**Background**

Building inspectors, pest controllers and small contractors have to look under floors and into other low, dirty spaces where a person can barely crawl. They buy from a trade catalogue and drive the machine the same day. We want a small four-wheel, all-terrain, radio-controlled inspection rover that sends live video and can carry an instrument.

**Goals**

- Show the way ahead in complete darkness.
- Pass through an opening 400 mm wide and 150 mm high with the aerial laid down.
- Turn round in a passage 600 mm wide.
- Clear rubble and pipes 35 mm high under the body.
- Carry 3 kg on top, with the load's centre up to 50 mm above its support, and climb 30 degrees with it.
- Reach 1.5 m/s on level ground.
- Run for two hours at a mean draw of 25 W.
- Weigh 4 kg without payload.

**Constraints**

- 300 rovers a year.
- Outdoor use in dust, mud and splashes; no immersion.
- 12 V supply, charged without opening the body. A payload's lead must be able to enter the body.
- Our existing hand controller and monitor stay: control at 2.4 GHz, video at 5.8 GHz. The rover must stop when it loses the control signal.
- Wheels must fit the 12 mm hexagon common on model cars, so that customers can change them.
- Parts and bought units should cost no more than 600 dollars a rover, and tooling should pay for itself within three years.
- We assemble and test in house. Our suppliers cover machining, castings, sheet metal, extrusions, plastics, printing, rubber, foam, springs, surface finishing, circuit boards and catalogue components.

---

## What the slope and the tight turn ask

The pieces add up to about 4.5 kg: motors 1.24, wheels 1.2, sheet metal and bezel 1.0, battery 0.52, the rest 0.55. That is over the 4 kg target, so I size the drive for 7.5 kg with payload.

- **Climb:** 7.5 × 9.81 × sin 30° = 37 N of pull, or 37 × 0.064 / 4 = 0.59 N m a wheel on average.
- **Lower pair:** the loaded centre of mass is about 105 mm up. The lower wheels carry 0.5 + 105 × tan 30° / 178 = 84% of the load, and each needs 37 × 0.84 × 0.064 / 2 = 0.99 N m. The rover would tip with that centre at 89 / tan 30° = 154 mm.
- **Turn on the spot:** at a friction coefficient of 1.1, 1.1 × 18.4 N × 89/142 × 0.064 = 0.81 N m a wheel.
- **Rough ground:** the body is rigid, so two diagonal wheels may carry everything, 37 N each.

## Steering without a linkage

A steered front axle at 30 degrees of lock would need a circle of about 1.1 m. Driving the two sides at different speeds turns the rover within its own diagonal, 466 mm over the tyres. The track of 284 mm against a wheelbase of 178 mm keeps the scrubbing torque down.

One motor a side with a belt would save two motors. Each would then have to give 1.18 N m continuously on the slope, above the 1.0 N m rating of a 37 mm gearmotor. Four direct drives need no belts.

## How large a tyre

| Tyre diameter | Clearance under floor screws | Speed at 250 rpm | Lower wheel on the slope |
|---|---|---|---|
| 110 mm | 34 mm, too low | 1.44 m/s, too slow | 0.82 N m |
| **128 mm** | **43 mm** | **1.68 m/s** | **0.99 N m** |
| 150 mm | 54 mm | 1.96 m/s | 1.21 N m, over the rating |

The gearbox's output is 7 mm off centre, and I mount it low. Turned over, the gearbox would sit 14 mm lower and leave only 29 mm of clearance if the floor followed it.

## Packing the box

Opposed motors set the width. Each takes 83 mm inside its wall, gearbox, can and tags, and 34 mm remains between the tags in a box 204 mm wide. Between the front and rear gearboxes are 178 − 37 = 141 mm. The strapped battery takes 56 mm of that and the drive board 66 mm. A 150 mm wheelbase would leave 113 mm, which is too short.

The box is four bent walls riveted into a frame, with a flat lid and floor. A moulded box would need a large tool spread over 900 boxes in three years, so the cost aim decides for sheet. Wheel tools are spread over 3,600 wheels. Bought model-car wheels would need no tool, but their supply and load rating would be out of our hands.

## Keeping wheel loads out of the gearbox

The wheel's middle is 40 mm outside the wall. Two 6802 bearings, 17 mm apart in a housing on the wall, carry a stub-axle hub. With 37 N on one wheel and full side grip, the outer bearing sees 37 × 28.5/17 + 41 × 64/17 = about 215 N, which it can stand several times over, as a 6802's static rating is about 1 kN. The hub's D-bore has 0.06 mm of play on the 6 mm shaft and passes only torque. A 12 mm hexagon drives the rim, and one M4 screw holds it.

The gearmotor gives 1.0 N m at 3.5 A, and 1.4 N m at the 4.7 A limit. The climb leaves almost nothing at the rating, so rough ground uses the reserve up to the limit. Foam rings in the tyres are the only springs.

## Pieces, materials and processes

| Piece | Material | Process |
|---|---|---|
| Walls, 1.9 mm | aluminium 5052-H32 | laser-cut, bent, drilled, anodised |
| Lid and floor, 2.28 mm | aluminium 5052-H32 | laser-cut, anodised |
| Battery strap | aluminium 5052-H32 | laser-cut, bent |
| Gaskets | foam | die-cut, one pattern for lid and floor |
| Bezel | aluminium 6061-T6 | milled, anodised |
| Window | acrylic | laser-cut |
| Handle | aluminium 6061-T4 | rod, bent, tapped, anodised |
| Handle feet | aluminium 5052-H32 | laser-cut, anodised |
| Battery and strap pads | foam | laser-cut |
| Bearing housing | aluminium 6061-T6 | milled, anodised; bearing seat and circlip groove in one set-up |
| Hub | stainless steel 303 | turned, milled, broached |
| Rim | PA6-GF30 | injection moulded, slides for the bead seats |
| Tyre | natural rubber | compression moulded over a loose core |
| Tyre insert | foam | moulded, parted at its middle |
| Drive board | FR4 | four-layer board |

## Keeping splashes out

Each gasket is 1.5 mm thick and is squeezed to 1.0 mm, where the rivet nuts' heads stop the plate. Rivet nuts, bezel nuts and the lid's payload nuts are closed at their inner end, standoffs at their outer end. Sealant fills the box corners. Each wheel drive has a lip seal, and an O-ring between housing and wall. A membrane vent evens out the pressure.

## Seeing, power and leads

The camera looks through a window behind the milled bezel. Two headlights stand 116 mm apart, 8 mm above its axis. Receiver and video transmitter share one hinged antenna through a diplexer.

The battery is a bought LiFePO4 pack of 12.8 V and 4 Ah. All motors at their limit draw 18.8 A, and the other loads about 0.4 A, so a 20 A fuse opens only on a fault. The charging socket is low in the rear wall, where a 20 mm plug passes under the handle.

The motors stand still in the box, so no cable crosses a moving joint. Leads run over the battery strap and along the side walls in clips. A membrane grommet in the lid admits a payload's lead.

## Assembly and service

1. Fit out the front and rear walls, rivet the frame and seal its corners while it is empty.
2. Lower each motor in at the middle, move it to its corner and push its shaft through the wall. Screw on the housing from outside.
3. Fit camera and radios, then set the frame on the floor.
4. Fit board, battery and plugs, then wheels, lid and antenna.

A wheel comes off with one screw. Battery and fuse need the lid's 12 screws, and the battery also its strap's four nuts. A motor comes out through the top; taking out the battery or the board first gives it room.

## Check against the brief

- **Opening 400 × 150 mm:** met, 351 × 128 mm with the antenna laid straight back.
- **Turn in 600 mm:** met, 466 mm with the antenna upright. Laid back, its tip sweeps a radius of 334 mm, so it must be raised first.
- **Clearance 35 mm:** met, 43 mm under the screw heads, which leaves 8 mm for the tyres to flatten.
- **3 kg payload:** met standing and on the slope; jolts are to be tested. The lid carries it and bends under 0.2 mm: held at its screws, with all the load at its middle, 0.013 × 29.4 × 187² / 76,000 = 0.18 mm. The lid's own screws press the gasket and can't fix a payload as well, so four closed M4 nuts in a square of 140 mm hold it. At 30 degrees it pulls along the lid with 3 × 9.81 × sin 30° = 14.7 N, or 3.7 N a screw. Its height takes 14.7 × 50 / 140 = 5.3 N off the upper pair, which bears 12.7 N, so no screw is pulled upward. The payload's base must leave the grommet free, and its screws may reach 8 mm into the lid. Without a payload the four screws stay in and keep mud out of the threads.
- **30 degrees loaded:** to be tested. The lower pair needs 0.99 N m against a rated 1.0, before rolling resistance or an off-centre payload, so it will draw on the reserve up to 1.4 N m. The motors' heating over a long climb must be worked out first; if they get too hot, the drives need a stronger type. Grip needs a friction coefficient of 0.58.
- **1.5 m/s:** met, 1.68 m/s.
- **Two hours:** to be tested; 51.2 Wh / 25 W = 2.05 h leaves no room for ageing. That takes a larger pack, whose size and weight are still to be settled.
- **Mass 4 kg:** missed by about 0.5 kg. The four motors weigh 1.24 kg, and the slope needs their torque. Would you accept 4.5 kg, plus the weight of a larger battery and of the brakes asked for below?
- **Dark, dust and splashes:** lights and seals are there; to be tested. The wheel bearings lie outside the lip seals, so they must be ordered with seals of their own (2RS), and the handle's two screw holes still need sealing washers.
- **12 V, closed charging, payload lead:** met. The drive board still lacks a socket for that lead.
- **Existing controller and monitor:** both bands are provided; range to be tested. Which control protocol, video channels and video standard do yours use? The receiver, transmitter and camera must match them.
- **Stop on lost signal:** missed on the slope, where the rover creeps on, more slowly without payload; on the level, to be tested with the controller's program.
- **12 mm hexagon:** met, 12 mm across flats. Another wheel must also clear the 27 mm bearing housing behind it.
- **Cost and tooling:** not costed; before release, parts must be priced against 600 dollars a rover, and tools against three years' savings. Bent sheet, the shared gasket and brushed motors without encoders serve it.

There is no brake. The shorted motors let a loaded rover creep down 30 degrees at an estimated 0.1 m/s, so it must not be left there. Before release the drives need brakes that hold without power, tested on that slope with the 3 kg load. Their room, weight and current have still to be worked out, as they add to the climb's torque and the battery's load. The model still lacks these brakes.

design.py (build123d, millimetres) builds the pieces and their assembly, and ends with product, the parts list, where each made piece names the folder of its shop programs. Its other words: bodies: what moves as one, the first standing still; joins: how the copies of a body hold; joints: a tree, each at 0 in the pose drawn; holds_by: the pair that keeps a setting, or hand, or load; flexible: thin and springy; rolls: how it runs on the floor; cables: drawn only; order: each copy with the way it comes from, and how far; show: about six seconds of the product at work; set: formed after fitting; along: threaded on before the wire is fixed; in_place: wound, tied or threaded where it sits; carries: the load of its use; yearly: how many are made in a year; spec: the ratings, loads, sizes and flows of such a product; drives: what moves each axis; tools: tool points with their payload. Part 1 of 2:

FILE: design.py
"""Four-wheel skid-steered inspection rover. It looks along -y; +x is its left."""
from collections import namedtuple
from math import cos, radians, sin, sqrt

from build123d import *


UP = (Align.CENTER, Align.CENTER, Align.MIN)
DOWN = (Align.CENTER, Align.CENTER, Align.MAX)

# Axes
TYRE_R, TRACK, WHEELBASE = 64, 284, 178
CORNERS = {"front right": (-1, -1), "front left": (1, -1), "rear left": (1, 1), "rear right": (-1, 1)}
TREAD_TURNS = (4, 2, -3, 3)                     # how each tyre is glued on its rim

# Box: four bent walls, riveted into a frame, between a lid and a floor
BOX_W, BOX_L, BOX_H, BOX_Z = 204, 244, 58, 77
WALL, BEND_R, BEVEL = 1.9, 1.9, 9
SIDE_FLANGE, END_FLANGE = 15, 23                # reach from the wall's outer face
TAB_W = 10.5                                    # the side walls' tabs lap under the end walls' flanges
SEAM, RELIEF, BEAD_H, BEAD_T = 0.5, 2, 5, 3     # corner seams and their sealant
PLATE_W, PLATE_L, PLATE_T, PLATE_R = 206, 228, 2.28, 4
SCREW_X, END_SCREW_Y, LID_SCREW_Y = 93.5, 106, 77
FLOOR_SCREW_Y = 60                              # their nuts stand clear of the gearboxes
GASKET_T, GASKET_SET, GASKET_HOLE = 1.5, 1, 7.4                         # free, and squeezed down to the rivet nuts' heads
RIVET_HOLE, RIVET_HEAD_D, RIVET_L, RIVET_THREAD_TO = 5.1, 7, 11, 9.8    # closed-end rivet nuts M3, as set
RIVET_BULGE_D, RIVET_BULGE_H = 6.6, 1.2
M3_HOLE, M4_HOLE, CLINCH_M3, CLINCH_M4, STUD_HOLE = 3.4, 4.5, 4.2, 5.4, 3
CLINCH_BITE = 0.05
SEAL_T, SEAL_SET = 0.6, 0.5                     # rubber washers of holders, switches and sockets: free, and squeezed
GROMMET_Y, GROMMET_HOLE, GROMMET_D, GROMMET_BORE, GROMMET_LIP = 39, 19, 25, 14, 3
MEMBRANE = 0.8                                  # pierced for a payload's lead
SIDE_FLANGE_L = BOX_L - 2 * END_FLANGE - 2 * SEAM
TAB_X = SIDE_FLANGE_L / 2 + RELIEF + TAB_W / 2
GASKET_OUTSIDE, GASKET_INSIDE = (BOX_W - 2, BOX_L - 2 * BEVEL - 2), (BOX_W - 2 * SIDE_FLANGE, BOX_L - 2 * END_FLANGE)
LID_Z = BOX_Z + BOX_H / 2 + GASKET_SET
FLOOR_TOP = BOX_Z - BOX_H / 2 - GASKET_SET
FLOOR_Z = FLOOR_TOP - PLATE_T
CORNER_SCREWS = [(side * SCREW_X, end * END_SCREW_Y) for side, end in CORNERS.values()]
FLOOR_SCREWS, LID_SCREWS = [[(0, -END_SCREW_Y), (0, END_SCREW_Y), *[(x, y) for x in (-SCREW_X, SCREW_X) for y in (-pitch, 0, pitch)]] for pitch in (FLOOR_SCREW_Y, LID_SCREW_Y)]
GASKET_HOLES = sorted({*FLOOR_SCREWS, *LID_SCREWS, *CORNER_SCREWS})
PAYLOAD_SCREWS = [(x, y) for x in (-70, 70) for y in (-70, 70)]         # in blind clinch nuts under the lid

# Front: bezel, camera, headlights
BEZEL_W, BEZEL_H, BEZEL_T, BEZEL_EDGE = 64, 38, 9.5, 1.5
BEZEL_SCREWS = [(x, y) for x in (-19.5, 19.5) for y in (-9.5, 9.5)]
LENS_HOLE, LENS_CONE, SCREW_CONE = 15.5, 20.5, 9.1
WINDOW_D, WINDOW_T, WINDOW_SEAT_D, WINDOW_SEAT = 23.5, 3, 24.5, 5.8
WINDOW_RING = (16, 3.5)
CAMERA_SCREWS = [(x, y) for x in (-10, 10) for y in (-10, 10)]
CAMERA_W, CAMERA_POST, CAMERA_THREAD = 25, 14, 6.5
BEZEL_NUT_L, BEZEL_THREAD = 7.5, 6.3                                    # blind
LAMP_X, LAMP_UP, LAMP_D, LAMP_OUT, LAMP_HOLE = 58, 8, 11.5, 6.5, 8.2

# Rear: handle, antenna, toggles, charging socket, vent
HANDLE_SPAN, HANDLE_OUT, HANDLE_D, HANDLE_R, HANDLE_UP, HANDLE_THREAD = 102, 37, 8, 12, 6, 9
FOOT_D = 18                                     # a disc on each side of the wall spreads the handle's moment
ANTENNA_X, ANTENNA_OUT, ANTENNA_H = 81.5, 37.5, 164.5
SMA_D, SMA_HOLE, SMA_OUT = 6.35, 6.5, 9         # SMA bulkhead, 1/4-36
TOGGLE_XS, TOGGLE_HOLE, TOGGLE_LEAN, TOGGLE_PIVOT = (-36, 59), 6.2, 15, 2
JACK_AT, JACK_HOLE = (10, -10), 8.2             # 5.5 x 2.1 barrel socket; a plug 20 thick passes under the handle
CAP_TAB, TETHER_W = 8, 4
SHOULDER_Z = -WALL - SEAL_SET                   # of the toggles and the antenna socket, behind their washers
VENT_AT, VENT_HOLE, VENT_D = (ANTENNA_X, 0), 4, 12                      # evens out the pressure in the box

# Tyre: lug outlines are (along the tread, across it)
LUG_H, LUGS, CARCASS = 4, 16, 2
SIDEWALL_Z, PAD_Z, SHOULDER_R, PAD_R = 31.5, 33.5, 57.5, 43.5
SIPES, SIPE_W, SIPE_DEPTH = (9.5, 22.8), 1.4, 2.4
BAR_BACK = [(5.6, 9), (-1.6, 21.5), (-3.5, 29)]
BAR_FRONT = [(3.5, 31), (6.6, 20.5), (15.5, 9)]
TIP_BLOCK, TIP_LEAD = [(-1.3, 0.3), (-10.2, 9.4), (0.2, 9.4), (9.7, 0.3)], 16
POCKET_RS, POCKET_SIZE, POCKET_DEPTH = (47.5, 52.3), 3.2, 1.4
BEAD_W, FOAM_PLAY = 3, 0.3

# Rim: z = 0 is the wheel's middle, +z is outward
RIM_Z, LIP_R, LIP_T, BARREL_R = 24, 34, 2.5, 26.5
SEAT_R, RIDGE_H, RIDGE_W = 29.5, 2, 1.5
STUDS, STUD_R, STUD_D, STUD_H, STUD_SOCKET = 24, 31.3, 3.2, 1, 1.4
RING_W, RING_H, LIP_LEAD_IN = 0.9, 1.2, 0.8     # the narrow ring round the spokes; the bead rides over the inner lip
SPOKES, SPOKE_W, SPOKE_END_Z, PANEL_W, PANEL_DEPTH = 6, 7.8, 20, 4.6, 0.7
SPOKE_DEPTH, SPOKE_SKIN, SPOKE_RIB = 7, 2.7, 1.9
NAVE_R, NAVE_Z, CUP_R, WEB_Z, WEB_T = 9.5, 12.5, 6.2, 6.5, 3
HEX, HEX_PLAY = 12, 0.15                        # 12 mm wheel hexagon
DRAFT = 1
BEAD_Z = RIM_Z - LIP_T

# Drive: z = 0 is the side wall's outer face, on the wheel's axis
GEARBOX_D, GEARBOX_L, GEARBOX_UP, CAN_D, CAN_L = 37, 22, 7, 35.8, 57    # 37 mm gearbox on a size 555 motor
BOSS_D, BOSS_L, SHAFT_D, SHAFT_L, FLAT_L, FLAT_DEPTH = 12, 6, 6, 21, 12, 0.5
TAG_SPAN, TAG_L = 22, 4
MOTOR_HOLES = [(15.5 * cos(radians(a)), GEARBOX_UP + 15.5 * sin(radians(a))) for a in range(0, 360, 60)]
MOTOR_SCREWS = MOTOR_HOLES[:4]
BEARING_BORE, BEARING_D, BEARING_W = 15, 24, 5                          # 6802
BEARING_ZS, END_PLAY = (9, 26), 0.2
SEAT_D, JOURNAL_D = BEARING_D + 0.01, BEARING_BORE + 0.01               # H7: the outer rings slide; k6: the inner rings are pressed
CIRCLIP_T, CIRCLIP_GROOVE_D, CIRCLIP_GROOVE_W = 1.2, 25.2, 1.3          # the groove of DIN 472, for a bore of 24
CIRCLIP_W, CIRCLIP_TAPER, CIRCLIP_GAP = 2.5, 0.8, 5                     # a JV ring, with inverted lugs
CIRCLIP_LUG, CIRCLIP_EYE, CIRCLIP_EYE_Y = 3, 1.2, 10.5
HOUSING_D, HOUSING_L, HOUSING_FLANGE_D, HOUSING_FLANGE_T, HOUSING_FLANGE_UP = 27, 34.5, 44, 5, 8
PILOT_L, CHAMBER_D, SEAL_W = 6.5, 21.5, 2
FACE_RING, FACE_GROOVE_W, FACE_SEAT = (37, 1.5), 2.4, 1.15              # O-ring between housing and wall, round the pilot and all screws
HUB_FROM, HUB_NECK_D, HUB_COLLAR_D, HUB_HEX_L, HUB_THREAD = 7.5, 14.8, 17, 8, 10
HUB_BORE_L, HUB_PLAY, CHIP_ROOM_D, CHIP_ROOM_L = 12, 0.06, 5, 20        # the D-bore takes only torque from the shaft
LEAD_IN, HUB_END_CHAMFER = 0.5, 1.65
CIRCLIP_Z = BEARING_ZS[1] + BEARING_W + END_PLAY
WHEEL_OUT = (TRACK - BOX_W) / 2
HUB_TO = WHEEL_OUT + WEB_Z

# Battery and electronics
PACK_L, PACK_W, PACK_H, PACK_Y = 116, 47, 42, -29
PAD_T, PAD_SET, STRAP_PAD = 4, 2.8, (30, 8)     # foam on all six sides of the pack: free, and squeezed
STRAP_W, STRAP_FOOT, STRAP_LIP, STRAP_HOLE = 36, 17, 14, 4
STRAP_H = PACK_H + 2 * PAD_SET + WALL
STRAP_X, STRAP_Y = PACK_L / 2 + PAD_SET + WALL, PACK_W / 2 + PAD_SET + WALL
STRAP_STUDS = [(side * (STRAP_X + 10), y) for side in (-1, 1) for y in (-11, 11)]
BOARD_L, BOARD_W, BOARD_T, BOARD_R, BOARD_Y, BOARD_POST, BOARD_HOLE = 130, 66, 1.6, 3, 34, 8, 3.2
BOARD_SCREWS, BOARD_THREAD = [(x, y) for x in (-60, 0, 60) for y in (-28, 28)], 5
BOARD_TOP = FLOOR_Z + BOARD_POST + BOARD_T
VOLTS, MOTOR_LIMIT = 12.8, 4.7                  # the pack's, and the amperes to which each motor is limited
RADIO_W, RADIO_L, RADIO_Y, RADIO_Z, TAPE_T = 22, 28, 48, 88, 1
SENDER_H, RECEIVER_H, DIPLEXER_H, DIPLEXER_AT = 8, 11, 3, (-18, -8)
CLIP_L, CLIP_BED, CLIP_Z = 10, 2.6, 76          # the leads lie CLIP_BED above a clip's foot
Connector = namedtuple("Connector", "poles pitch hole length width height plug_top")
XT60, VH2 = Connector(2, 7.2, 4.5, 15.5, 8, 12, 22), Connector(2, 3.96, 1.7, 7.9, 8, 9, 16)
XH2, XH3, XH4 = [Connector(poles, 2.5, 1, 2.5 * poles + 2.4, 5.6, 7, 10) for poles in (2, 3, 4)]
SOCKETS = {
    "battery": (XT60, -30, -26),
    "front right": (VH2, -57, -7), "front left": (VH2, 57, -7), "rear left": (VH2, 57, 7), "rear right": (VH2, -57, 7),
    "right lamp": (XH2, 36, -28), "left lamp": (XH2, 48, -28), "main switch": (XH2, -44, 28), "video switch": (XH2, 46, 28),
    "charger": (XH2, 12, 28), "camera": (XH3, 22, -28), "sender": (XH3, -22, 28), "receiver": (XH4, 26, 28),
}


# ---------------------------------------------------------------- box

def flange_pair(height):
    """The section of two flanges that are bent from a side wall's web, with their outer faces this far apart."""
    with BuildSketch(Plane.YZ) as section:
        with Locations((0, SIDE_FLANGE)):
            RectangleRounded(height, 2 * SIDE_FLANGE, BEND_R + WALL)
        offset(amount=-WALL, mode=Mode.SUBTRACT)
        Rectangle(height, 2 * SIDE_FLANGE, mode=Mode.INTERSECT)
        Rectangle(height - 2 * (BEND_R + WALL), 2 * WALL, mode=Mode.SUBTRACT)
    return section.sketch


SIDE_RIVETS = ([(x, -BOX_H / 2) for x in (-FLOOR_SCREW_Y, 0, FLOOR_SCREW_Y)] + [(x, BOX_H / 2) for x in (-LID_SCREW_Y, 0, LID_SCREW_Y)]
               + [(x, y) for x in (-END_SCREW_Y, END_SCREW_Y) for y in (WALL - BOX_H / 2, BOX_H / 2 - WALL)])


def make_side_wall():
    half_l, half_h = BOX_L / 2 - WALL - SEAM, BOX_H / 2 - WALL - SEAM
    flanges, tabs, tab_root = flange_pair(BOX_H), flange_pair(BOX_H - 2 * WALL), BOX_H / 2 - 2 * WALL - BEND_R
    with BuildPart() as wall:
        with BuildSketch() as web:
            Rectangle(2 * half_l, 2 * half_h)
            chamfer(web.vertices(), BEVEL - (2 - sqrt(2)) * (WALL + SEAM))
            fillet(web.vertices(), BEND_R)
            with GridLocations(0, 2 * half_h, 1, 2):
                Rectangle(SIDE_FLANGE_L, 2 * (BEND_R - SEAM), mode=Mode.SUBTRACT)
            with GridLocations(2 * TAB_X, 2 * half_h, 2, 2):
                Rectangle(TAB_W, 2 * (half_h - tab_root), mode=Mode.SUBTRACT)
                with GridLocations(TAB_W + RELIEF, 0, 2, 1):
                    SlotOverall(2 * (half_h - tab_root) + RELIEF, RELIEF, rotation=90, mode=Mode.SUBTRACT)
            with GridLocations(WHEELBASE, 0, 2, 1), Locations((0, TYRE_R - BOX_Z)):
                Circle(BOSS_D / 2 + 0.25, mode=Mode.SUBTRACT)
                with Locations(*MOTOR_SCREWS):
                    Circle(M3_HOLE / 2, mode=Mode.SUBTRACT)
        extrude(amount=WALL)
        extrude(flanges, amount=SIDE_FLANGE_L / 2, both=True)
        for x in (-TAB_X, TAB_X):
            extrude(Pos(x, 0, 0) * tabs, amount=TAB_W / 2, both=True)
        with Locations(*[Location((x, y, BOX_W / 2 - SCREW_X), (90, 0, 0)) for x, y in SIDE_RIVETS]):
            Cylinder(RIVET_HOLE / 2, 4 * WALL, mode=Mode.SUBTRACT)
    return wall.part


def end_wall():
    """The bevelled channel of the front and rear walls: y is up, z points into the box."""
    with BuildPart() as wall:
        with BuildSketch(Plane.YZ) as section:
            with Locations((0, END_FLANGE)):
                Rectangle(BOX_H, 2 * END_FLANGE)
            chamfer(section.vertices(), BEVEL)
            fillet(section.vertices(), BEND_R + WALL)
            offset(amount=-WALL, mode=Mode.SUBTRACT)
            Rectangle(BOX_H, 2 * END_FLANGE, mode=Mode.INTERSECT)
        extrude(amount=BOX_W / 2, both=True)
        with Locations(*[Location((x, 0, BOX_L / 2 - END_SCREW_Y), (90, 0, 0)) for x in (-SCREW_X, 0, SCREW_X)]):
            Hole(RIVET_HOLE / 2)
    return wall.part


FRONT_HOLES = [(0, 0, LENS_HOLE), (-LAMP_X, LAMP_UP, LAMP_HOLE), (LAMP_X, LAMP_UP, LAMP_HOLE)]
FRONT_CLINCH_HOLES = [(*at, CLINCH_M4) for at in BEZEL_SCREWS] + [(*at, CLINCH_M3) for at in CAMERA_SCREWS]
REAR_HOLES = [(*JACK_AT, JACK_HOLE), (*VENT_AT, VENT_HOLE), (-ANTENNA_X, 0, SMA_HOLE)] + [(side * HANDLE_SPAN / 2, HANDLE_UP, M4_HOLE) for side in (-1, 1)]
ON_BEVEL = [Location((x, (BOX_H - BEVEL) / 2, BEVEL / 2), (-135, 0, 0)) for x in TOGGLE_XS]


def make_front_wall():
    channel = end_wall()
    with BuildPart() as wall:
        add(channel)
        for x, y, d in FRONT_HOLES + FRONT_CLINCH_HOLES:
            with Locations((x, y)):
                Hole(d / 2, WALL)
    return wall.part


def make_rear_wall():
    channel = end_wall()
    with BuildPart() as wall:
        add(channel)
        for x, y, d in REAR_HOLES:
            with Locations((x, y)):
                Hole(d / 2, WALL)
        with Locations(*ON_BEVEL):
            Hole(TOGGLE_HOLE / 2, 2 * WALL)
    return wall.part


def make_lid():
    with BuildPart() as lid:
        with BuildSketch():
            RectangleRounded(PLATE_W, PLATE_L, PLATE_R)
        extrude(amount=PLATE_T)
        with Locations(*LID_SCREWS, *CORNER_SCREWS):
            Hole(M3_HOLE / 2)
        with Locations((0, GROMMET_Y)):
            Hole(GROMMET_HOLE / 2)
        with Locations(*PAYLOAD_SCREWS):                            # clinch nuts
            Hole(CLINCH_M4 / 2)
    return lid.part


def make_floor():
    with BuildPart() as floor:
        with BuildSketch():
            RectangleRounded(PLATE_W, PLATE_L, PLATE_R)
        extrude(amount=PLATE_T)
        with Locations(*FLOOR_SCREWS, *CORNER_SCREWS):
            Hole(M3_HOLE / 2)
        with Locations((0, BOARD_Y)), Locations(*BOARD_SCREWS):     # clinch standoffs
            Hole(CLINCH_M3 / 2)
        with Locations((0, PACK_Y)), Locations(*STRAP_STUDS):       # clinch studs
            Hole(STUD_HOLE / 2)
    return floor.part


def make_gasket():
    """One gasket serves lid and floor, and has the holes of both."""
    with BuildPart() as gasket:
        with BuildSketch():
            RectangleRounded(*GASKET_OUTSIDE, PLATE_R)
            RectangleRounded(*GASKET_INSIDE, PLATE_R, mode=Mode.SUBTRACT)
        extrude(amount=GASKET_T)
        with Locations(*GASKET_HOLES):
            Hole(GASKET_HOLE / 2)
    return gasket.part


def make_bezel():
    with BuildPart() as bezel:
        Box(BEZEL_W, BEZEL_H, BEZEL_T, align=UP)
        chamfer(bezel.edges().group_by(Axis.Z)[-1], BEZEL_EDGE)
        with Locations((0, 0, BEZEL_T)):
            CounterSinkHole(LENS_HOLE / 2, LENS_CONE / 2, counter_sink_angle=90)
            with Locations(*BEZEL_SCREWS):
                CounterSinkHole(M4_HOLE / 2, SCREW_CONE / 2, counter_sink_angle=90)
        Cylinder(WINDOW_SEAT_D / 2, WINDOW_SEAT, align=UP, mode=Mode.SUBTRACT)
    return bezel.part


def make_window():
    with BuildPart() as window:
        Cylinder(WINDOW_D / 2, WINDOW_T, align=UP)
    return window.part


def make_handle():
    end = HANDLE_SPAN / 2
    with BuildPart() as handle:
        with BuildLine(Plane.XZ) as path:
            FilletPolyline((-end, 0), (-end, HANDLE_OUT), (end, HANDLE_OUT), (end, 0), radius=HANDLE_R)
        with BuildSketch(), Locations((-end, 0)):
            Circle(HANDLE_D / 2)
        sweep(path=path.line)
        with Locations((-end, 0), (end, 0)):                        # tapped M4
            Hole(2, HANDLE_THREAD)
            Hole(1.65, HANDLE_THREAD + 3)
    return handle.part


def make_handle_foot():
    with BuildPart() as foot:
        Cylinder(FOOT_D / 2, PLATE_T, align=UP)
        Hole(M4_HOLE / 2)
    return foot.part


def make_battery_strap():
    """A hat section over the pack, with a lip in front and behind."""
    outer, foot = BEND_R + WALL, STRAP_X + STRAP_FOOT
    with BuildPart() as strap:
        with BuildSketch(Plane.XZ) as hat:
            Polygon((-foot, 0), (WALL - STRAP_X, 0), (WALL - STRAP_X, STRAP_H - WALL), (STRAP_X - WALL, STRAP_H - WALL), (STRAP_X - WALL, 0), (foot, 0),
                    (foot, WALL), (STRAP_X, WALL), (STRAP_X, STRAP_H), (-STRAP_X, STRAP_H), (-STRAP_X, WALL), (-foot, WALL), align=None)
            for heights, radius in (((0, STRAP_H), outer), ((WALL, STRAP_H - WALL), BEND_R)):
                fillet([v for v in hat.vertices() if abs(abs(v.X) - STRAP_X + WALL / 2) < WALL * 0.6 and min(abs(v.Y - h) for h in heights) < 0.01], radius)
        extrude(amount=STRAP_W / 2, both=True)
        with BuildSketch(Plane.YZ), Locations((0, STRAP_H - STRAP_LIP)):
            RectangleRounded(2 * STRAP_Y, 2 * STRAP_LIP, outer)
            RectangleRounded(2 * (STRAP_Y - WALL), 2 * (STRAP_LIP - WALL), BEND_R, mode=Mode.SUBTRACT)
            Rectangle(2 * STRAP_Y, STRAP_LIP, align=(Align.CENTER, Align.MIN), mode=Mode.INTERSECT)
        extrude(amount=STRAP_W / 2, both=True)
        with Locations(*STRAP_STUDS):
            Hole(STRAP_HOLE / 2)
    return strap.part


def make_battery_pad():
    with BuildPart() as pad:
        with BuildSketch():
            RectangleRounded(PACK_L - 6, STRAP_W, PLATE_R)
        extrude(amount=PAD_T)
    return pad.part


def make_strap_pad():
    with BuildPart() as pad:
        with BuildSketch():
            RectangleRounded(*STRAP_PAD, 2)
        extrude(amount=PAD_T)
    return pad.part


def make_drive_board():
    with BuildPart() as board:
        with BuildSketch():
            RectangleRounded(BOARD_L, BOARD_W, BOARD_R)
        extrude(amount=BOARD_T)
        with Locations(*BOARD_SCREWS):
            Hole(BOARD_HOLE / 2)
        for kind, x, y in SOCKETS.values():
            with Locations((x, y)), GridLocations(kind.pitch, 0, kind.poles, 1):
                Hole(kind.hole / 2)
    return board.part


# ---------------------------------------------------------------- wheel

def lug_top(z):
    """The radius of the tread's crown, z from the tyre's middle."""
    crown = (PAD_Z ** 2 + (TYRE_R - SHOULDER_R) ** 2) / (2 * (TYRE_R - SHOULDER_R))
    return TYRE_R - crown + sqrt(crown ** 2 - z ** 2)


def carcass_section():
    """All that the tyre's outer skin encloses, down to the bead seats."""
    edge = SIDEWALL_Z - 3.5
    with BuildSketch(Plane.XZ) as section:
        with BuildLine():
            crown = ThreePointArc((lug_top(edge) - LUG_H, -edge), (TYRE_R - LUG_H, 0), (lug_top(edge) - LUG_H, edge))
            shoulder = TangentArc(crown @ 1, (51.5, SIDEWALL_Z), tangent=crown % 1)
            bulge = ThreePointArc(shoulder @ 1, (41.5, SIDEWALL_Z - 1), (LIP_R + 0.2, RIM_Z))
            bead = Polyline(bulge @ 1, (LIP_R + 0.2, BEAD_Z), (SEAT_R, BEAD_Z))
            mirror([shoulder, bulge, *bead.edges()], about=Plane.XZ)
            Line((SEAT_R, BEAD_Z), (SEAT_R, -BEAD_Z))
        make_face()
    return section.sketch


def hollow_section():
    """The room inside the tyre."""
    edge, under, bead_z = SIDEWALL_Z - 4, LUG_H + CARCASS, BEAD_Z - BEAD_W
    with BuildSketch(Plane.XZ) as section:
        with BuildLine():
            crown = ThreePointArc((lug_top(edge) - under, -edge), (TYRE_R - under, 0), (lug_top(edge) - under, edge))
            shoulder = TangentArc(crown @ 1, (51.2, SIDEWALL_Z - CARCASS), tangent=crown % 1)
            bulge = ThreePointArc(shoulder @ 1, (42.3, SIDEWALL_Z - CARCASS - 0.9), (LIP_R + 2.3, RIM_Z - 0.7))
            bead = Polyline(bulge @ 1, (LIP_R + 1.5, bead_z), (SEAT_R, bead_z))
            mirror([shoulder, bulge, *bead.edges()], about=Plane.XZ)
            Line((SEAT_R, bead_z), (SEAT_R, -bead_z))
        make_face()
    return section.sketch


def chevron_bar():
    """One lug: a pointed block at the crown, a curved bar with two sipes, and a pocketed pad on the sidewall."""
    lead = Vector(cos(radians(TIP_LEAD)), sin(radians(TIP_LEAD)))
    with BuildPart() as bar:
        with BuildSketch(Plane.YZ.offset(PAD_R - 2)):
            with BuildLine():
                ThreePointArc(*BAR_BACK)
                Polyline(BAR_BACK[-1], (BAR_BACK[-1][0], PAD_Z + 1), (BAR_FRONT[0][0], PAD_Z + 1), BAR_FRONT[0])
                ThreePointArc(*BAR_FRONT)
                Line(BAR_FRONT[-1], BAR_BACK[0])
            make_face()
        extrude(amount=TYRE_R - PAD_R + LUG_H, dir=(1, 0, 0))
        with BuildSketch(Plane(lead * (TYRE_R - 3 * LUG_H), x_dir=(-lead.Y, lead.X, 0), z_dir=lead)):
            Polygon(*TIP_BLOCK, align=None)
        extrude(amount=4 * LUG_H, dir=lead)
        with BuildSketch(Plane.XZ.rotated((0, 0, -20))):
            Polygon((TYRE_R, 0), (TYRE_R, SIPES[0]), *[(lug_top(z) + 0.2, z) for z in (*SIPES, PAD_Z - 1.5)], (SHOULDER_R - 1.5, PAD_Z),
                    (PAD_R + 1, PAD_Z), (PAD_R - 0.5, SIDEWALL_Z - 1.5), (52, 20), (TYRE_R - LUG_H - 3, 0), align=None)
            with Locations(*[(lug_top(z), z) for z in SIPES]):
                Rectangle(2 * SIPE_DEPTH, SIPE_W, mode=Mode.SUBTRACT)
        revolve(axis=Axis.Z, revolution_arc=60, mode=Mode.INTERSECT)
        with Locations(*[(r, 0, PAD_Z) for r in POCKET_RS]):
            Box(POCKET_SIZE, POCKET_SIZE, POCKET_DEPTH, align=DOWN, mode=Mode.SUBTRACT)
    return bar.part


def tyre_outside():
    """The carcass with both rows of lugs, half a pitch apart, before it is hollowed."""
    bar, skin = chevron_bar(), carcass_section()
    other_hand = mirror(bar, about=Plane.XY)
    with BuildPart() as outside:
        revolve(skin, axis=Axis.Z)
        with PolarLocations(0, LUGS):
            add(bar)
        with PolarLocations(0, LUGS, start_angle=180 / LUGS):
            add(other_hand)
    return outside.part


def make_tyre():
    outside, hollow = tyre_outside(), hollow_section()
    with BuildPart() as tyre:
        add(outside)
        revolve(hollow, axis=Axis.Z, mode=Mode.SUBTRACT)
    return tyre.part


def make_tyre_insert():
    """The foam ring that carries the tread; its faces lean in from its middle for draft."""
    top, inner = TYRE_R - LUG_H - CARCASS - FOAM_PLAY, SEAT_R + FOAM_PLAY
    between_ridges, side = BEAD_Z - BEAD_W - RIDGE_W - 1, SIDEWALL_Z - CARCASS - 2.5
    with BuildPart() as insert:
        with BuildSketch(Plane.XZ) as section:
            Polygon((inner, 0), (top, 0), (top - 1.2, 15), (top - 4.2, side), (LIP_R + 7, side), (LIP_R + 3, between_ridges), (inner + 0.4, between_ridges), align=None)
            fillet(section.vertices().filter_by_position(Axis.Y, between_ridges, side), 3)
        revolve(axis=Axis.Z)
        mirror(about=Plane.XY)
    return insert.part


def spoke_face(r):
    """The height of the dished face of the spokes at the radius r."""
    return NAVE_Z + (r - NAVE_R) * (SPOKE_END_Z - NAVE_Z) / (BARREL_R - NAVE_R)


def dish(r_from, r_to, top, bottom):
    """A conical band that lies from top to bottom under the spokes' face."""
    with BuildPart() as band:
        with BuildSketch(Plane.XZ.rotated((0, 0, -90))):
            Polygon((r_from, spoke_face(r_from) - bottom), (r_to, spoke_face(r_to) - bottom), (r_to, spoke_face(r_to) - top), (r_from, spoke_face(r_from) - top), align=None)
        revolve(axis=Axis.Z, revolution_arc=180)
    return band.part


def spoke_panel():
    return dish(NAVE_R + 1.5, BARREL_R - 2.5, -1, PANEL_DEPTH) & Box(4 * LIP_R, PANEL_W, 2 * RIM_Z)


def spoke():
    """A channel, open to the inside of the wheel, with a sunken panel on its face."""
    body = dish(NAVE_R - 1, BARREL_R + 1, 0, SPOKE_DEPTH)
    channel = dish(NAVE_R + 0.5, BARREL_R + 2, SPOKE_SKIN, SPOKE_DEPTH + 1) & Box(4 * LIP_R, SPOKE_W - 2 * SPOKE_RIB, 2 * RIM_Z)
    panel = spoke_panel()
    with BuildPart() as arm:
        with BuildSketch(Plane.XY.offset(SPOKE_END_Z + 1)):
            Rectangle(2 * LIP_R, SPOKE_W)
        extrude(amount=-SPOKE_END_Z, taper=DRAFT / 2)
        add(body, mode=Mode.INTERSECT)
        add([channel, panel], mode=Mode.SUBTRACT)
    return arm.part


RIM_FACE = [(0, WEB_Z + WEB_T), (CUP_R, WEB_Z + WEB_T), (CUP_R + 0.3, NAVE_Z), (NAVE_R, NAVE_Z), (BARREL_R, SPOKE_END_Z),
            (BARREL_R + 0.2, BEAD_Z + RING_H), (BARREL_R + RING_W, BEAD_Z + RING_H), (BARREL_R + RING_W + 0.2, BEAD_Z + 0.5),
            (STUD_R - 2.8, BEAD_Z + 0.5), (STUD_R - 2.4, RIM_Z), (LIP_R, RIM_Z)]


def make_rim():
    arm, ridge_z = spoke(), BEAD_Z - BEAD_W - 0.1
    seat = [(LIP_R, BEAD_Z + 0.15), (SEAT_R, BEAD_Z), (SEAT_R, ridge_z), (SEAT_R + RIDGE_H, ridge_z - 0.15), (SEAT_R + RIDGE_H, ridge_z - RIDGE_W), (SEAT_R, ridge_z - RIDGE_W - 0.3)]
    with BuildPart() as rim:
        with BuildSketch(Plane.XZ):
            Polygon(*RIM_FACE[4:], *seat, *[(r, -z) for r, z in seat[::-1]], (LIP_R, LIP_LEAD_IN - RIM_Z), (LIP_R - LIP_LEAD_IN, -RIM_Z),
                    (BARREL_R + (RIM_Z + SPOKE_END_Z) * sin(radians(DRAFT)), -RIM_Z), align=None)
            Polygon(*RIM_FACE[:4], (NAVE_R - 0.3, 0), (0, 0), align=None)
        revolve(axis=Axis.Z)
        with PolarLocations(0, SPOKES):
            add(arm)
        with Locations((0, 0, RIM_Z)), PolarLocations(STUD_R, STUDS):
            Cone(STUD_D / 2, STUD_D / 2 - 0.3, STUD_H, align=UP)
        with Locations((0, 0, RIM_Z + STUD_H)), PolarLocations(STUD_R, STUDS):
            Cone(STUD_SOCKET / 2 - 0.1, STUD_SOCKET / 2, 0.8 * STUD_H, align=DOWN, mode=Mode.SUBTRACT)
        with BuildSketch():
            RegularPolygon((HEX + HEX_PLAY) / 2, 6, major_radius=False)
        extrude(amount=WEB_Z, mode=Mode.SUBTRACT)
        chamfer(rim.faces().filter_by(Plane.XY).filter_by_position(Axis.Z, -0.1, 0.1)[0].inner_wires()[0].edges(), LEAD_IN)
        Hole(M4_HOLE / 2)
    return rim.part


def make_bearing_housing():
    """It sits on the gearbox's boss, holds the shaft seal, and carries the hub's two bearings between its shoulder and a circlip."""
    groove_to = CIRCLIP_Z + CIRCLIP_GROOVE_W
    with BuildPart() as housing:
        with BuildSketch(), Locations((0, HOUSING_FLANGE_UP)):
            Circle(HOUSING_FLANGE_D / 2)
        extrude(amount=HOUSING_FLANGE_T)
        Cylinder(HOUSING_D / 2, HOUSING_L, align=UP)
        with BuildSketch(Plane.XZ):
            Polygon((0, 0), (BOSS_D / 2 + LEAD_IN, 0), (BOSS_D / 2, LEAD_IN), (BOSS_D / 2, PILOT_L - LEAD_IN), (BOSS_D / 2 + LEAD_IN, PILOT_L), (CHAMBER_D / 2, PILOT_L),
                    (CHAMBER_D / 2, BEARING_ZS[0]), (SEAT_D / 2, BEARING_ZS[0]), (SEAT_D / 2, CIRCLIP_Z), (CIRCLIP_GROOVE_D / 2, CIRCLIP_Z), (CIRCLIP_GROOVE_D / 2, groove_to),
                    (SEAT_D / 2, groove_to), (SEAT_D / 2, HOUSING_L - LEAD_IN), (SEAT_D / 2 + LEAD_IN, HOUSING_L), (0, HOUSING_L), align=None)
        revolve(axis=Axis.Z, mode=Mode.SUBTRACT)
        with BuildSketch(), Locations((0, HOUSING_FLANGE_UP)):
            Circle((sum(FACE_RING) + FACE_GROOVE_W) / 2)
            Circle((sum(FACE_RING) - FACE_GROOVE_W) / 2, mode=Mode.SUBTRACT)
        extrude(amount=FACE_SEAT, mode=Mode.SUBTRACT)
        with Locations(*MOTOR_SCREWS):
            Hole(M3_HOLE / 2)
    return housing.part


def d_bore():
    """The section that slides on to the gearmotor's 6 mm D-shaft."""
    with BuildSketch() as section:
        Circle((SHAFT_D + HUB_PLAY) / 2)
        with Locations((0, FLAT_DEPTH - SHAFT_D - HUB_PLAY / 2)):
            Rectangle(SHAFT_D, SHAFT_D, mode=Mode.SUBTRACT)
    return section.sketch


def make_hub():
    """A stub axle: a journal on each side of its collar, a D-bore at the motor's end, and the wheel's hexagon at the other."""
    inner, outer = BEARING_ZS
    neck_r, journal_r, collar_r, mouth_r = HUB_NECK_D / 2, JOURNAL_D / 2, HUB_COLLAR_D / 2, SHAFT_D / 2 + LEAD_IN
    bore = Pos(0, 0, HUB_FROM) * d_bore()
    with BuildPart() as hub:
        with BuildSketch(Plane.XZ):
            Polygon((0, HUB_FROM + CHIP_ROOM_L), (CHIP_ROOM_D / 2, HUB_FROM + CHIP_ROOM_L), (CHIP_ROOM_D / 2, HUB_FROM + mouth_r - CHIP_ROOM_D / 2), (mouth_r, HUB_FROM),
                    (journal_r - LEAD_IN, HUB_FROM), (journal_r, HUB_FROM + LEAD_IN), (journal_r, inner + BEARING_W), (collar_r, inner + BEARING_W), (collar_r, outer), (journal_r, outer),
                    (journal_r, outer + BEARING_W + LEAD_IN), (neck_r, outer + BEARING_W + 2 * LEAD_IN), (neck_r, HUB_TO - HUB_END_CHAMFER), (neck_r - HUB_END_CHAMFER, HUB_TO), (0, HUB_TO), align=None)
        revolve(axis=Axis.Z)
        extrude(bore, amount=HUB_BORE_L, mode=Mode.SUBTRACT)
        with BuildSketch(Plane.XY.offset(HUB_TO)):
            Circle(HUB_COLLAR_D)
            RegularPolygon(HEX / 2, 6, major_radius=False, mode=Mode.SUBTRACT)
        extrude(amount=-HUB_HEX_L, mode=Mode.SUBTRACT)
        with Locations((0, 0, HUB_TO)):                             # tapped M4
            Hole(2, HUB_THREAD)
            Hole(1.65, HUB_THREAD + 3)
    return hub.part


# ---------------------------------------------------------------- bought units

def turned(*outline):
    with BuildPart() as part:
        with BuildSketch(Plane.XZ):
            Polygon(*outline, align=None)
        revolve(axis=Axis.Z)
    return part.part


def ring(bore, d, z_from, z_to):
    return turned((bore / 2, z_from), (d / 2, z_from), (d / 2, z_to), (bore / 2, z_to))


def make_gearmotor():
    """Spur gearbox, motor can, end cap, two solder tags and the capacitor across them; z = 0 is the mounting face."""
    back = -GEARBOX_L - CAN_L
    with BuildPart() as motor:
        with Locations((0, GEARBOX_UP)):
            Cylinder(GEARBOX_D / 2, GEARBOX_L, align=DOWN)
            Cylinder(CAN_D / 2, -back, align=DOWN)
        fillet(motor.edges().group_by(Axis.Z)[0], 1.5)
        with Locations((0, GEARBOX_UP, back)):
            Cylinder(5, 2.5, align=DOWN)
            with GridLocations(0, TAG_SPAN, 1, 2):
                Box(3, 0.6, TAG_L, align=DOWN)
            with Locations((9, 0)):
                Cylinder(2.5, 2, align=DOWN)
        Cylinder(BOSS_D / 2 - 0.01, BOSS_L, align=UP)
        with Locations((0, 0, BOSS_L)):
            Hole(SHAFT_D / 2 + 0.02, BOSS_L + 14)
        with Locations(*MOTOR_HOLES):
            Hole(1.5, 5)
    return motor.part


def make_gearmotor_shaft():
    with BuildPart() as shaft:
        with Locations((0, 0, SHAFT_L)):
            Cylinder(SHAFT_D / 2 - 0.01, SHAFT_L + 13.9, align=DOWN)
        chamfer(shaft.edges().sort_by(Axis.Z)[-1], 0.3)
        with Locations((0, FLAT_DEPTH - SHAFT_D, SHAFT_L)):
            Box(SHAFT_D, SHAFT_D, FLAT_L, align=DOWN, mode=Mode.SUBTRACT)
    return shaft.part


def make_shaft_seal():
    lip, seat = SHAFT_D / 2 - 0.15, BOSS_D / 2 + 0.1
    return turned((lip + 0.8, 0), (seat, 0), (seat, SEAL_W), (BOSS_D / 2 - 1, SEAL_W), (BOSS_D / 2 - 1, 0.8), (lip + 1.2, 0.8), (lip + 0.6, SEAL_W), (lip, SEAL_W - 0.4))


def make_battery():
    """Four cells and their protection board in a hard case, with the outlet of the leads."""
    with BuildPart() as pack:
        Box(PACK_L, PACK_W, PACK_H, align=UP)
        fillet(pack.edges().filter_by(Axis.Z), PLATE_R)
        fillet(pack.edges().filter_by(Plane.XY), 0.5)
        with Locations((-PACK_L / 2 + 8, PACK_W / 2 - 2, PACK_H - 2)):
            Box(8, 18, 10, align=DOWN)
    return pack.part


def make_camera():
    """Board camera with lens holder and M12 lens; z = 0 is the board's front."""
    front = CAMERA_POST + WINDOW_SEAT - WINDOW_T - 0.8
    with BuildPart() as camera:
        Box(CAMERA_W, CAMERA_W, 1.6, align=DOWN)
        Box(15, 15, 5, align=UP)
        Cylinder(7, front, align=UP)
        with Locations((0, 0, front)):
            Cone(3, 6, 1.5, align=DOWN, mode=Mode.SUBTRACT)
        with Locations((0, 0, front - 5)):
            Sphere(4.5)
        with Locations((0, -9, -1.6)):
            Box(9, 4, 5, align=DOWN)
        with Locations(*CAMERA_SCREWS):
            Hole(1.35)
    return camera.part


def make_lamp_holder():
    rim = LAMP_D / 2
    return turned((2.95, -9), (4, -9), (4, SEAL_SET), (rim, SEAL_SET), (rim, LAMP_OUT - 0.6), (rim - 0.6, LAMP_OUT), (rim - 1.3, LAMP_OUT), (2.5, 1.5), (2.5, -2), (2.95, -2))


def make_led():
    with BuildPart() as led:
        Cylinder(2.9, 1, align=UP)
        Cylinder(2.5, 8.6, align=UP)
        fillet(led.edges().sort_by(Axis.Z)[-1], 2.3)
        with GridLocations(2.5, 0, 2, 1):
            Box(0.5, 0.5, 4, align=DOWN)
    return led.part


def make_antenna():
    """The SMA coupling lies along z, the sleeve stands along y; the knuckle between them is drawn rigid"""
    with BuildPart() as antenna:
        with BuildSketch() as sleeve:
            Polygon((0, -6), (6.2, -6), (6.2, 21), (5.3, 21.5), (5.8, 81), (2.9, 118), (2.5, ANTENNA_H), (0, ANTENNA_H), align=None)
            fillet(sleeve.vertices().group_by(Axis.X)[1], 2.2)
            fillet(sleeve.vertices().filter_by_position(Axis.Y, 80, 120), 60)
        revolve(axis=Axis.Y)
        with Locations((0, 0, 4 - ANTENNA_OUT)):
            Cylinder(5, ANTENNA_OUT - 4, align=UP)
            Cylinder(6.2, 20, align=UP)
            Hole(SMA_D / 2, SMA_OUT - 4)
        Cylinder(1.5, 13, rotation=(0, 90, 0))
    return antenna.part


def make_antenna_socket():
    """Angled SMA bulkhead jack; z = 0 is the wall's outer face, the coaxial lead leaves along x."""
    with BuildPart() as socket:
        with BuildSketch(Plane.XY.offset(SHOULDER_Z)):
            RegularPolygon(4, 6, major_radius=False)
        extrude(amount=-2)
        with Locations((0, 0, SHOULDER_Z)):
            Cylinder(SMA_D / 2, SMA_OUT - SHOULDER_Z, align=UP)
            Box(6, 6, 8, align=DOWN)
        with Locations(Location((0, 0, SHOULDER_Z - 5), (0, 90, 0))):
            Cylinder(1.6, 10, align=UP)
    return socket.part


def make_toggle_body():
    """Miniature toggle switch; z = 0 is the wall's outer face."""
    with BuildPart() as body:
        with BuildSketch(Plane.XY.offset(SHOULDER_Z)):
            RegularPolygon(4, 6, major_radius=False)
        extrude(amount=-2)
        with Locations((0, 0, SHOULDER_Z)):
            Cylinder(3, 3.5 - SHOULDER_Z, align=UP)
        with Locations((0, 0, SHOULDER_Z - 2)):
            Box(8, 13, 9, align=DOWN)
            with Locations((0, 0), (0, -4.7)):
                Box(2, 0.8, 13, align=DOWN)
        with Locations((0, 0, 3.5)):
            Hole(1.9, 3.4)
    return body.part


def make_toggle_lever():
    with BuildPart() as lever:
        Sphere(1.9)
        Cone(1, 1.3, 12, align=UP)
        fillet(lever.edges().sort_by(Axis.Z)[-1], 1)
    return lever.part


def make_jack():
    with BuildPart() as jack:
        Cylinder(5, 2, align=UP)
        Cylinder(4, 8, align=DOWN)
        Cylinder(3.25, 9, align=DOWN)
        with GridLocations(6, 0, 2, 1):
            Box(0.5, 2, 13, align=DOWN)
        with BuildSketch(Plane.XY.offset(2)):
            Circle(2.8)
            Circle(1.05, mode=Mode.SUBTRACT)
        extrude(amount=-9.5, mode=Mode.SUBTRACT)
    return jack.part


def make_socket_cap():
    """A plug with a tab to pull, tethered to a ring that seals the socket's flange; z = 0 is the wall's outer face."""
    face, fold = SEAL_SET + 2, 16
    with BuildPart() as cap:
        with BuildSketch(Plane.XZ):
            with Locations((fold / 2, (face + SEAL_T) / 2)):
                SlotCenterToCenter(fold, face + SEAL_T)
                SlotCenterToCenter(fold, face - SEAL_T, mode=Mode.SUBTRACT)
            split(bisect_by=Plane.YZ.offset(4.5))
        extrude(amount=TETHER_W / 2, both=True)
        Cylinder(5.5, SEAL_T, align=UP)
        Cylinder(4, SEAL_T, align=UP, mode=Mode.SUBTRACT)
        with BuildSketch(Plane.XY.offset(face)):
            Circle(5)
            with Locations((-(5 + CAP_TAB) / 2, 0)):
                SlotOverall(5 + CAP_TAB, 7)
        extrude(amount=1.5)
        with BuildSketch(Plane.XZ):
            Polygon((2.9, face), (2.9, face - 4.5), (2.5, face - 5), (1.3, face - 5), (1.3, face), align=None)
        revolve(axis=Axis.Z)
    return cap.part


def make_grommet():
    with BuildPart() as grommet:
        with BuildSketch(Plane.XZ) as section:
            with Locations((GROMMET_BORE / 2, -GROMMET_LIP)):
                Rectangle((GROMMET_D - GROMMET_BORE) / 2, PLATE_T + 2 * GROMMET_LIP, align=Align.MIN)
            fillet(section.vertices(), 2.2)
            with Locations((GROMMET_HOLE / 2, 0)):
                Rectangle(GROMMET_D, PLATE_T, align=Align.MIN, mode=Mode.SUBTRACT)
            with Locations((0, -MEMBRANE - 1)):
                Rectangle(GROMMET_BORE / 2 + 1, MEMBRANE, align=Align.MIN)
        revolve(axis=Axis.Z)
    return grommet.part


def make_radio(height, fins):
    """A cased radio module with a plug for its supply and signals, and one for its coaxial lead."""
    with BuildPart() as radio:
        with BuildSketch():
            RectangleRounded(RADIO_W, RADIO_L, 2)
        extrude(amount=height)
        with Locations((0, 0, height)):
            if fins:
                with GridLocations(3.5, 0, fins, 1):
                    Box(1.2, 12, 3, align=UP)
            with Locations((0, -10)):
                Box(10, 4, 4, align=UP)
            with Locations((0, 10)):
                Cylinder(1.8, 4, align=UP)
    return radio.part


def make_diplexer():
    """It joins receiver and transmitter to the one antenna: two plugs on its face, one at its end."""
    with BuildPart() as diplexer:
        Box(RADIO_W, RADIO_L, DIPLEXER_H, align=UP)
        with Locations((0, 0, DIPLEXER_H)), Locations((0, -8), (0, 0)):
            Cylinder(1.5, 2, align=UP)
        with Locations(Location((0, RADIO_L / 2, DIPLEXER_H / 2), (-90, 0, 0))):
            Cylinder(1.2, 2, align=UP)
    return diplexer.part


def make_cable_clip():
    """The leads run along x, under a hook that is open at one side."""
    with BuildPart() as clip:
        with BuildSketch(Plane.YZ):
            Polygon((-5, 0), (5, 0), (5, 1), (3.3, 1), (3.3, 5.2), (-3.3, 5.2), (-3.3, 2), (-2.3, 2), (-2.3, 4.2), (2.3, 4.2), (2.3, 1), (-5, 1), align=None)
        extrude(amount=CLIP_L / 2, both=True)
    return clip.part


def make_corner_sealant():
    """Drawn in the side wall's frame. It lines the corner and fills the bend reliefs and both flange seams, where it is struck off flush
    with the gaskets' faces; it is wiped off the gearbox's seat."""
    walls = [make_side_wall(), Plane((BOX_L / 2, 0, BOX_W / 2), x_dir=(0, 0, 1), z_dir=(-1, 0, 0)) * end_wall()]
    with BuildPart() as bead:
        with BuildSketch() as band:
            Rectangle(BOX_L - 1, BOX_H - 1)
            chamfer(band.vertices(), BEVEL)
            offset(amount=0.5 - WALL - BEAD_H, kind=Kind.INTERSECTION, mode=Mode.SUBTRACT)
            split(bisect_by=Plane.YZ.offset(SIDE_FLANGE_L / 2))
        extrude(amount=WALL + BEAD_T)
        with Locations((SIDE_FLANGE_L / 2, 0)), GridLocations(0, BOX_H - 2 * WALL, 1, 2):
            Box(RELIEF, 2 * WALL, SIDE_FLANGE, align=(Align.MIN, Align.CENTER, Align.MIN))
        with Locations((WHEELBASE / 2, 0, WALL)), GridLocations(0, 2 * (BOX_Z - TYRE_R - GEARBOX_UP), 1, 2):
            Cylinder(GEARBOX_D / 2 + 0.3, BEAD_T, align=UP, mode=Mode.SUBTRACT)
        add(walls, mode=Mode.SUBTRACT)
    return bead.part


def make_tape():
    with BuildPart() as tape:
        Box(RADIO_W - 2, RADIO_L - 2, TAPE_T, align=UP)
    return tape.part


def make_socket(kind):
    """A shrouded header with a key on one side."""
    length, width, height = kind.length, kind.width, kind.height
    with BuildPart() as socket:
        Box(length, width, height, align=UP)
        with Locations((0, 0, 2)):
            Box(length - 1.6, width - 1.6, height, align=UP, mode=Mode.SUBTRACT)
            with Locations((0, -width / 2)):
                Box(2, 2, height, align=UP, mode=Mode.SUBTRACT)
    return socket.part


def make_plug(kind):
    length, width, height, top = kind.length, kind.width, kind.height, kind.plug_top
    with BuildPart() as plug:
        with Locations((0, 0, 2)):
            Box(length - 1.6, width - 1.6, top - 2, align=UP)
            with Locations((0, 1 - width / 2)):
                Box(1.8, 2, height - 2, align=UP)
        with Locations((0, 0, top)):
            Box(length, width - 0.8, top - height - 1, align=DOWN)
    return plug.part


# ---------------------------------------------------------------- standard parts

def make_button_screw(d, length):
    head_r, head_h, key = {2.5: (2.35, 1.4, 1.5), 3: (2.85, 1.65, 2), 4: (3.8, 2.2, 2.5)}[d]
    with BuildPart() as screw:
        with BuildSketch(Plane.XZ):
            with BuildLine():
                dome = RadiusArc((head_r, 0.25), (key * 0.62, head_h), -1.1 * d)
                Polyline(dome @ 1, (0, head_h), (0, -length), (d * 0.4, -length), (d / 2, d / 10 - length), (d / 2, 0), (head_r, 0), dome @ 0)
            make_face()
        revolve(axis=Axis.Z)
        with BuildSketch(Plane.XY.offset(head_h)):
            RegularPolygon(key / 2, 6, major_radius=False)
        extrude(amount=-0.65 * head_h, mode=Mode.SUBTRACT)
    return screw.part


def keyed(blank, top, key, depth):
    with BuildPart() as screw:
        add(blank)
        with BuildSketch(Plane.XY.offset(top)):
            RegularPolygon(key / 2, 6, major_radius=False)
        extrude(amount=-depth, mode=Mode.SUBTRACT)
    return screw.part


def make_nut(d, across, height, collar=0):
    with BuildPart() as nut:
        with BuildSketch():
            RegularPolygon(across / 2, 6, major_radius=False)
        extrude(amount=height)
        if collar:
            Cylinder(across / 2 - 0.15, height + collar, align=UP)
        Hole(d / 2)
    return nut.part


def make_rivet_nut(grip):
    """Closed at its end, and drawn as set on the sheets; z = 0 is under its head."""
    body, bulge, fold = RIVET_HOLE / 2, RIVET_BULGE_D / 2, -grip - RIVET_BULGE_H
    return turned((2, GASKET_SET), (RIVET_HEAD_D / 2, GASKET_SET), (RIVET_HEAD_D / 2, 0), (body, 0), (body, -grip), (bulge, -grip), (bulge, fold), (2.5, fold),
                  (2.5, 0.8 - RIVET_L), (1.7, -RIVET_L), (0, -RIVET_L), (0, -RIVET_THREAD_TO), (1.5, -RIVET_THREAD_TO), (1.5, fold), (2, fold + 0.5))


def make_blind_nut():
    """Self-clinching, M4; z = 0 is the sheet's face under its body."""
    shank, bite = CLINCH_M4 / 2, CLINCH_M4 / 2 + CLINCH_BITE
    return turned((2, -0.9), (bite, -0.9), (bite, 0), (3.95, 0), (3.95, 2), (shank, 2), (shank, BEZEL_NUT_L), (0, BEZEL_NUT_L), (0, BEZEL_THREAD), (2, BEZEL_THREAD))


def make_blind_standoff(d, length, depth):
    """Self-clinching; z = 0 is its closed end, flush with the sheet's outer face."""
    barrel, bite = CLINCH_M3 / 2, CLINCH_M3 / 2 + CLINCH_BITE
    return turned((0, 0), (bite, 0), (bite, WALL), (barrel, WALL), (barrel, length), (d / 2, length), (d / 2, length - depth), (0, length - depth))


def make_circlip():
    """As it sits in its groove. Its lugs point outward, so that it bears on the outer ring only, and its round bore clears the turning inner ring."""
    groove_r = CIRCLIP_GROOVE_D / 2
    with BuildPart() as clip:
        with BuildSketch():
            with Locations((0, -groove_r)):
                Rectangle(CIRCLIP_GAP + 2 * CIRCLIP_LUG, groove_r)
            Circle(groove_r, mode=Mode.INTERSECT)
            with Locations((0, CIRCLIP_TAPER / 2)):
                Circle(groove_r - CIRCLIP_TAPER / 2)
            Circle(groove_r - CIRCLIP_W, mode=Mode.SUBTRACT)
            with Locations((0, -groove_r)):
                Rectangle(CIRCLIP_GAP, groove_r, mode=Mode.SUBTRACT)
            with Locations((0, -CIRCLIP_EYE_Y)), GridLocations(CIRCLIP_GAP + CIRCLIP_LUG, 0, 2, 1):
                Circle(CIRCLIP_EYE / 2, mode=Mode.SUBTRACT)
        extrude(amount=CIRCLIP_T)
    return clip.part


def make_o_ring(bore, cord):
    with BuildPart() as o_ring:
        Torus((bore + cord) / 2, cord / 2)
    return o_ring.part


# ---------------------------------------------------------------- places

def facing(origin, way):
    """A frame on a wall: z along the way given, y up."""
    return Plane(origin, x_dir=Vector(0, 0, 1).cross(Vector(way)), z_dir=way).location

FLIP = Rot(180, 0, 0)
FRONT, REAR = facing((0, -BOX_L / 2, BOX_Z), (0, -1, 0)), facing((0, BOX_L / 2, BOX_Z), (0, 1, 0))
FRONT_IN, REAR_IN = facing((0, -BOX_L / 2, BOX_Z), (0, 1, 0)), facing((0, BOX_L / 2, BOX_Z), (0, -1, 0))
AXLES = [facing((side * BOX_W / 2, end * WHEELBASE / 2, TYRE_R), (side, 0, 0)) for side, end in CORNERS.values()]
TREADS = [facing((side * TRACK / 2, end * WHEELBASE / 2, TYRE_R), (1, 0, 0)) * Rot(0, 0, turn) for (side, end), turn in zip(CORNERS.values(), TREAD_TURNS)]
LAMPS = [FRONT * Pos(side * LAMP_X, LAMP_UP) for side in (-1, 1)]
TOGGLES = [REAR_IN * place for place in ON_BEVEL]
SMA = REAR * Pos(ANTENNA_X, 0) * Rot(0, 0, 180)
JACK_SEAT = Pos(JACK_AT[0], 0, JACK_AT[1]) * REAR
JACK = JACK_SEAT * Pos(0, 0, SEAL_SET)
HANDLE_ENDS = [REAR_IN * Pos(side * HANDLE_SPAN / 2, HANDLE_UP) for side in (-1, 1)]
CAMERA = FRONT * Pos(0, 0, -CAMERA_POST)
SENDER, RECEIVER = [facing((side * (BOX_W / 2 - WALL - TAPE_T), RADIO_Y, RADIO_Z), (-side, 0, 0)) * Rot(0, 0, 90 * side) for side in (-1, 1)]
DIPLEXER = REAR_IN * Pos(*DIPLEXER_AT, WALL + TAPE_T) * Rot(0, 0, 90)
STRAP_CLIPS = [Pos(SOCKETS[name][1], PACK_Y, FLOOR_TOP + STRAP_H) * Rot(0, 0, 90) for name in ("camera", "right lamp", "left lamp")]
WALL_CLIPS = [facing((side * (BOX_W / 2 - WALL), PACK_Y, CLIP_Z), (-side, 0, 0)) for side in (-1, 1)]
PACK = Pos(0, PACK_Y, FLOOR_TOP + PAD_SET)
STRAP_PADS = [facing((x * (STRAP_X - WALL), PACK_Y + y * (STRAP_Y - WALL), FLOOR_TOP + STRAP_H - STRAP_LIP + STRAP_PAD[1] / 2 + 0.5), (-x, -y, 0)) for x, y in ((-1, 0), (1, 0), (0, -1), (0, 1))]
UNDER, OVER = Pos(0, 0, BOX_Z - BOX_H / 2), Pos(0, 0, BOX_Z + BOX_H / 2)
FLANGE_NUTS = [UNDER * Pos(x, y) * FLIP for x, y in FLOOR_SCREWS] + [OVER * Pos(x, y) for x, y in LID_SCREWS]
CORNER_NUTS = [UNDER * Pos(x, y) * FLIP for x, y in CORNER_SCREWS] + [OVER * Pos(x, y) for x, y in CORNER_SCREWS]
ON_BOARD = {name: Pos(x, BOARD_Y + y, BOARD_TOP) for name, (kind, x, y) in SOCKETS.items()}


def sockets(kind):
    return [ON_BOARD[name] for name in SOCKETS if SOCKETS[name][0] == kind]


if __name__ == "__main__":
    tyre, insert, rim, hub, housing = make_tyre(), make_tyre_insert(), make_rim(), make_hub(), make_bearing_housing()
    side_wall, gasket, motor, shaft, seal = make_side_wall(), make_gasket(), make_gearmotor(), make_gearmotor_shaft(), make_shaft_seal()
    lamp_holder, led, toggle_body, toggle_lever, tape = make_lamp_holder(), make_led(), make_toggle_body(), make_toggle_lever(), make_tape()
    foot, clip, sealant, face_ring, circlip = make_handle_foot(), make_cable_clip(), make_corner_sealant(), make_o_ring(*FACE_RING), make_circlip()
    pad, strap_pad, lamp_seal, bush_seal = make_battery_pad(), make_strap_pad(), ring(8, 11, 0, SEAL_T), ring(SMA_D, 9, 0, SEAL_T)
    inner_ring, outer_ring = ring(BEARING_BORE, 17.9, 0, BEARING_W), ring(18, BEARING_D, 0, BEARING_W)
    m25x6, m3x5, m3x10, m3x12, m4x8, m4x12 = [make_button_screw(*size) for size in ((2.5, 6), (3, 5), (3, 10), (3, 12), (4, 8), (4, 12))]
    bezel_screw = keyed(turned((0, -16), (1.6, -16), (2, -15.6), (2, -2.48), (4.48, 0), (0, 0)), 0, 2.5, 1.8)
    flange_nut, corner_nut, blind_nut, washer = make_rivet_nut(WALL), make_rivet_nut(2 * WALL), make_blind_nut(), ring(4.3, 9, 0, 0.8)
    lock_nut, panel_nut, toggle_nut, sma_nut = make_nut(3, 5.5, 2.4, 1.6), make_nut(8, 13, 4), make_nut(6, 8, 1.6), make_nut(SMA_D, 8, 1.8)
    board_post, camera_post = make_blind_standoff(3, BOARD_POST, BOARD_THREAD), make_blind_standoff(2.5, CAMERA_POST, CAMERA_THREAD)
    stud = turned((0, 0), (1.5, 0), (1.5, 9.6), (1.15, 10), (0, 10))
    socket, plug = [{kind: make(kind) for kind in (XT60, VH2, XH2, XH3, XH4)} for make in (make_socket, make_plug)]
    bezel_sunk = BEZEL_T - (SCREW_CONE / 2 - 4.48)

    assembly = Compound(children=[
        Pos(0, 0, FLOOR_Z) * make_floor(),  # Floor-1
        Pos(0, 0, LID_Z) * make_lid(),  # Lid-1
        *[Pos(0, 0, z) * gasket for z in (FLOOR_TOP, LID_Z - GASKET_T)],  # Gasket
        *[facing((side * BOX_W / 2, 0, BOX_Z), (-side, 0, 0)) * side_wall for side in (-1, 1)],  # Side wall
        FRONT_IN * make_front_wall(),  # Front wall-1
        REAR_IN * make_rear_wall(),  # Rear wall-1
        *[facing((side * BOX_W / 2, 0, BOX_Z), (-side, 0, 0)) * Rot(0, 0, 90 + 90 * side * end) * sealant for side, end in CORNERS.values()],  # Corner sealant
        *[place * flange_nut for place in FLANGE_NUTS],  # Flange nut
        *[place * corner_nut for place in CORNER_NUTS],  # Corner nut
        *[Pos(x, y, FLOOR_Z) * FLIP * m3x12 for x, y in FLOOR_SCREWS + CORNER_SCREWS],  # Plate screw
        *[Pos(x, y, LID_Z + PLATE_T) * m3x12 for x, y in LID_SCREWS + CORNER_SCREWS],  # Plate screw
        Pos(0, GROMMET_Y, LID_Z) * make_grommet(),  # Grommet-1
        *[Pos(x, y, LID_Z) * FLIP * blind_nut for x, y in PAYLOAD_SCREWS],  # Payload nut
        *[Pos(x, y, LID_Z + PLATE_T) * m4x8 for x, y in PAYLOAD_SCREWS],  # Payload screw

        *[axle * Pos(0, 0, -WALL) * motor for axle in AXLES],  # Gearmotor
        *[axle * Pos(0, 0, -WALL) * shaft for axle in AXLES],  # Gearmotor shaft
        *[axle * housing for axle in AXLES],  # Bearing housing
        *[axle * Pos(0, HOUSING_FLANGE_UP, FACE_SEAT / 2) * face_ring for axle in AXLES],  # Housing O-ring
        *[axle * Pos(x, y, HOUSING_FLANGE_T) * m3x10 for axle in AXLES for x, y in MOTOR_SCREWS],  # Motor screw with thread lock
        *[axle * Pos(0, 0, PILOT_L - SEAL_W - 0.2) * seal for axle in AXLES],  # Shaft seal
        *[axle * Pos(0, 0, z) * outer_ring for axle in AXLES for z in BEARING_ZS],  # Bearing outer ring
        *[axle * Pos(0, 0, z) * inner_ring for axle in AXLES for z in BEARING_ZS],  # Bearing inner ring
        *[axle * hub for axle in AXLES],  # Hub
        *[axle * Pos(0, 0, CIRCLIP_Z) * circlip for axle in AXLES],  # Circlip
        *[axle * Pos(0, 0, WHEEL_OUT) * rim for axle in AXLES],  # Rim
        *[place * insert for place in TREADS],  # Tyre insert
        *[place * tyre for place in TREADS],  # Tyre
        *[axle * Pos(0, 0, HUB_TO + WEB_T) * washer for axle in AXLES],  # Washer
        *[axle * Pos(0, 0, HUB_TO + WEB_T + 0.8) * m4x12 for axle in AXLES],  # Wheel screw with thread lock

        FRONT * make_bezel(),  # Bezel-1
        FRONT * Pos(0, 0, WINDOW_SEAT - WINDOW_T) * make_window(),  # Window-1
        FRONT * Pos(0, 0, (WINDOW_SEAT - WINDOW_T) / 2) * make_o_ring(*WINDOW_RING),  # Window O-ring-1
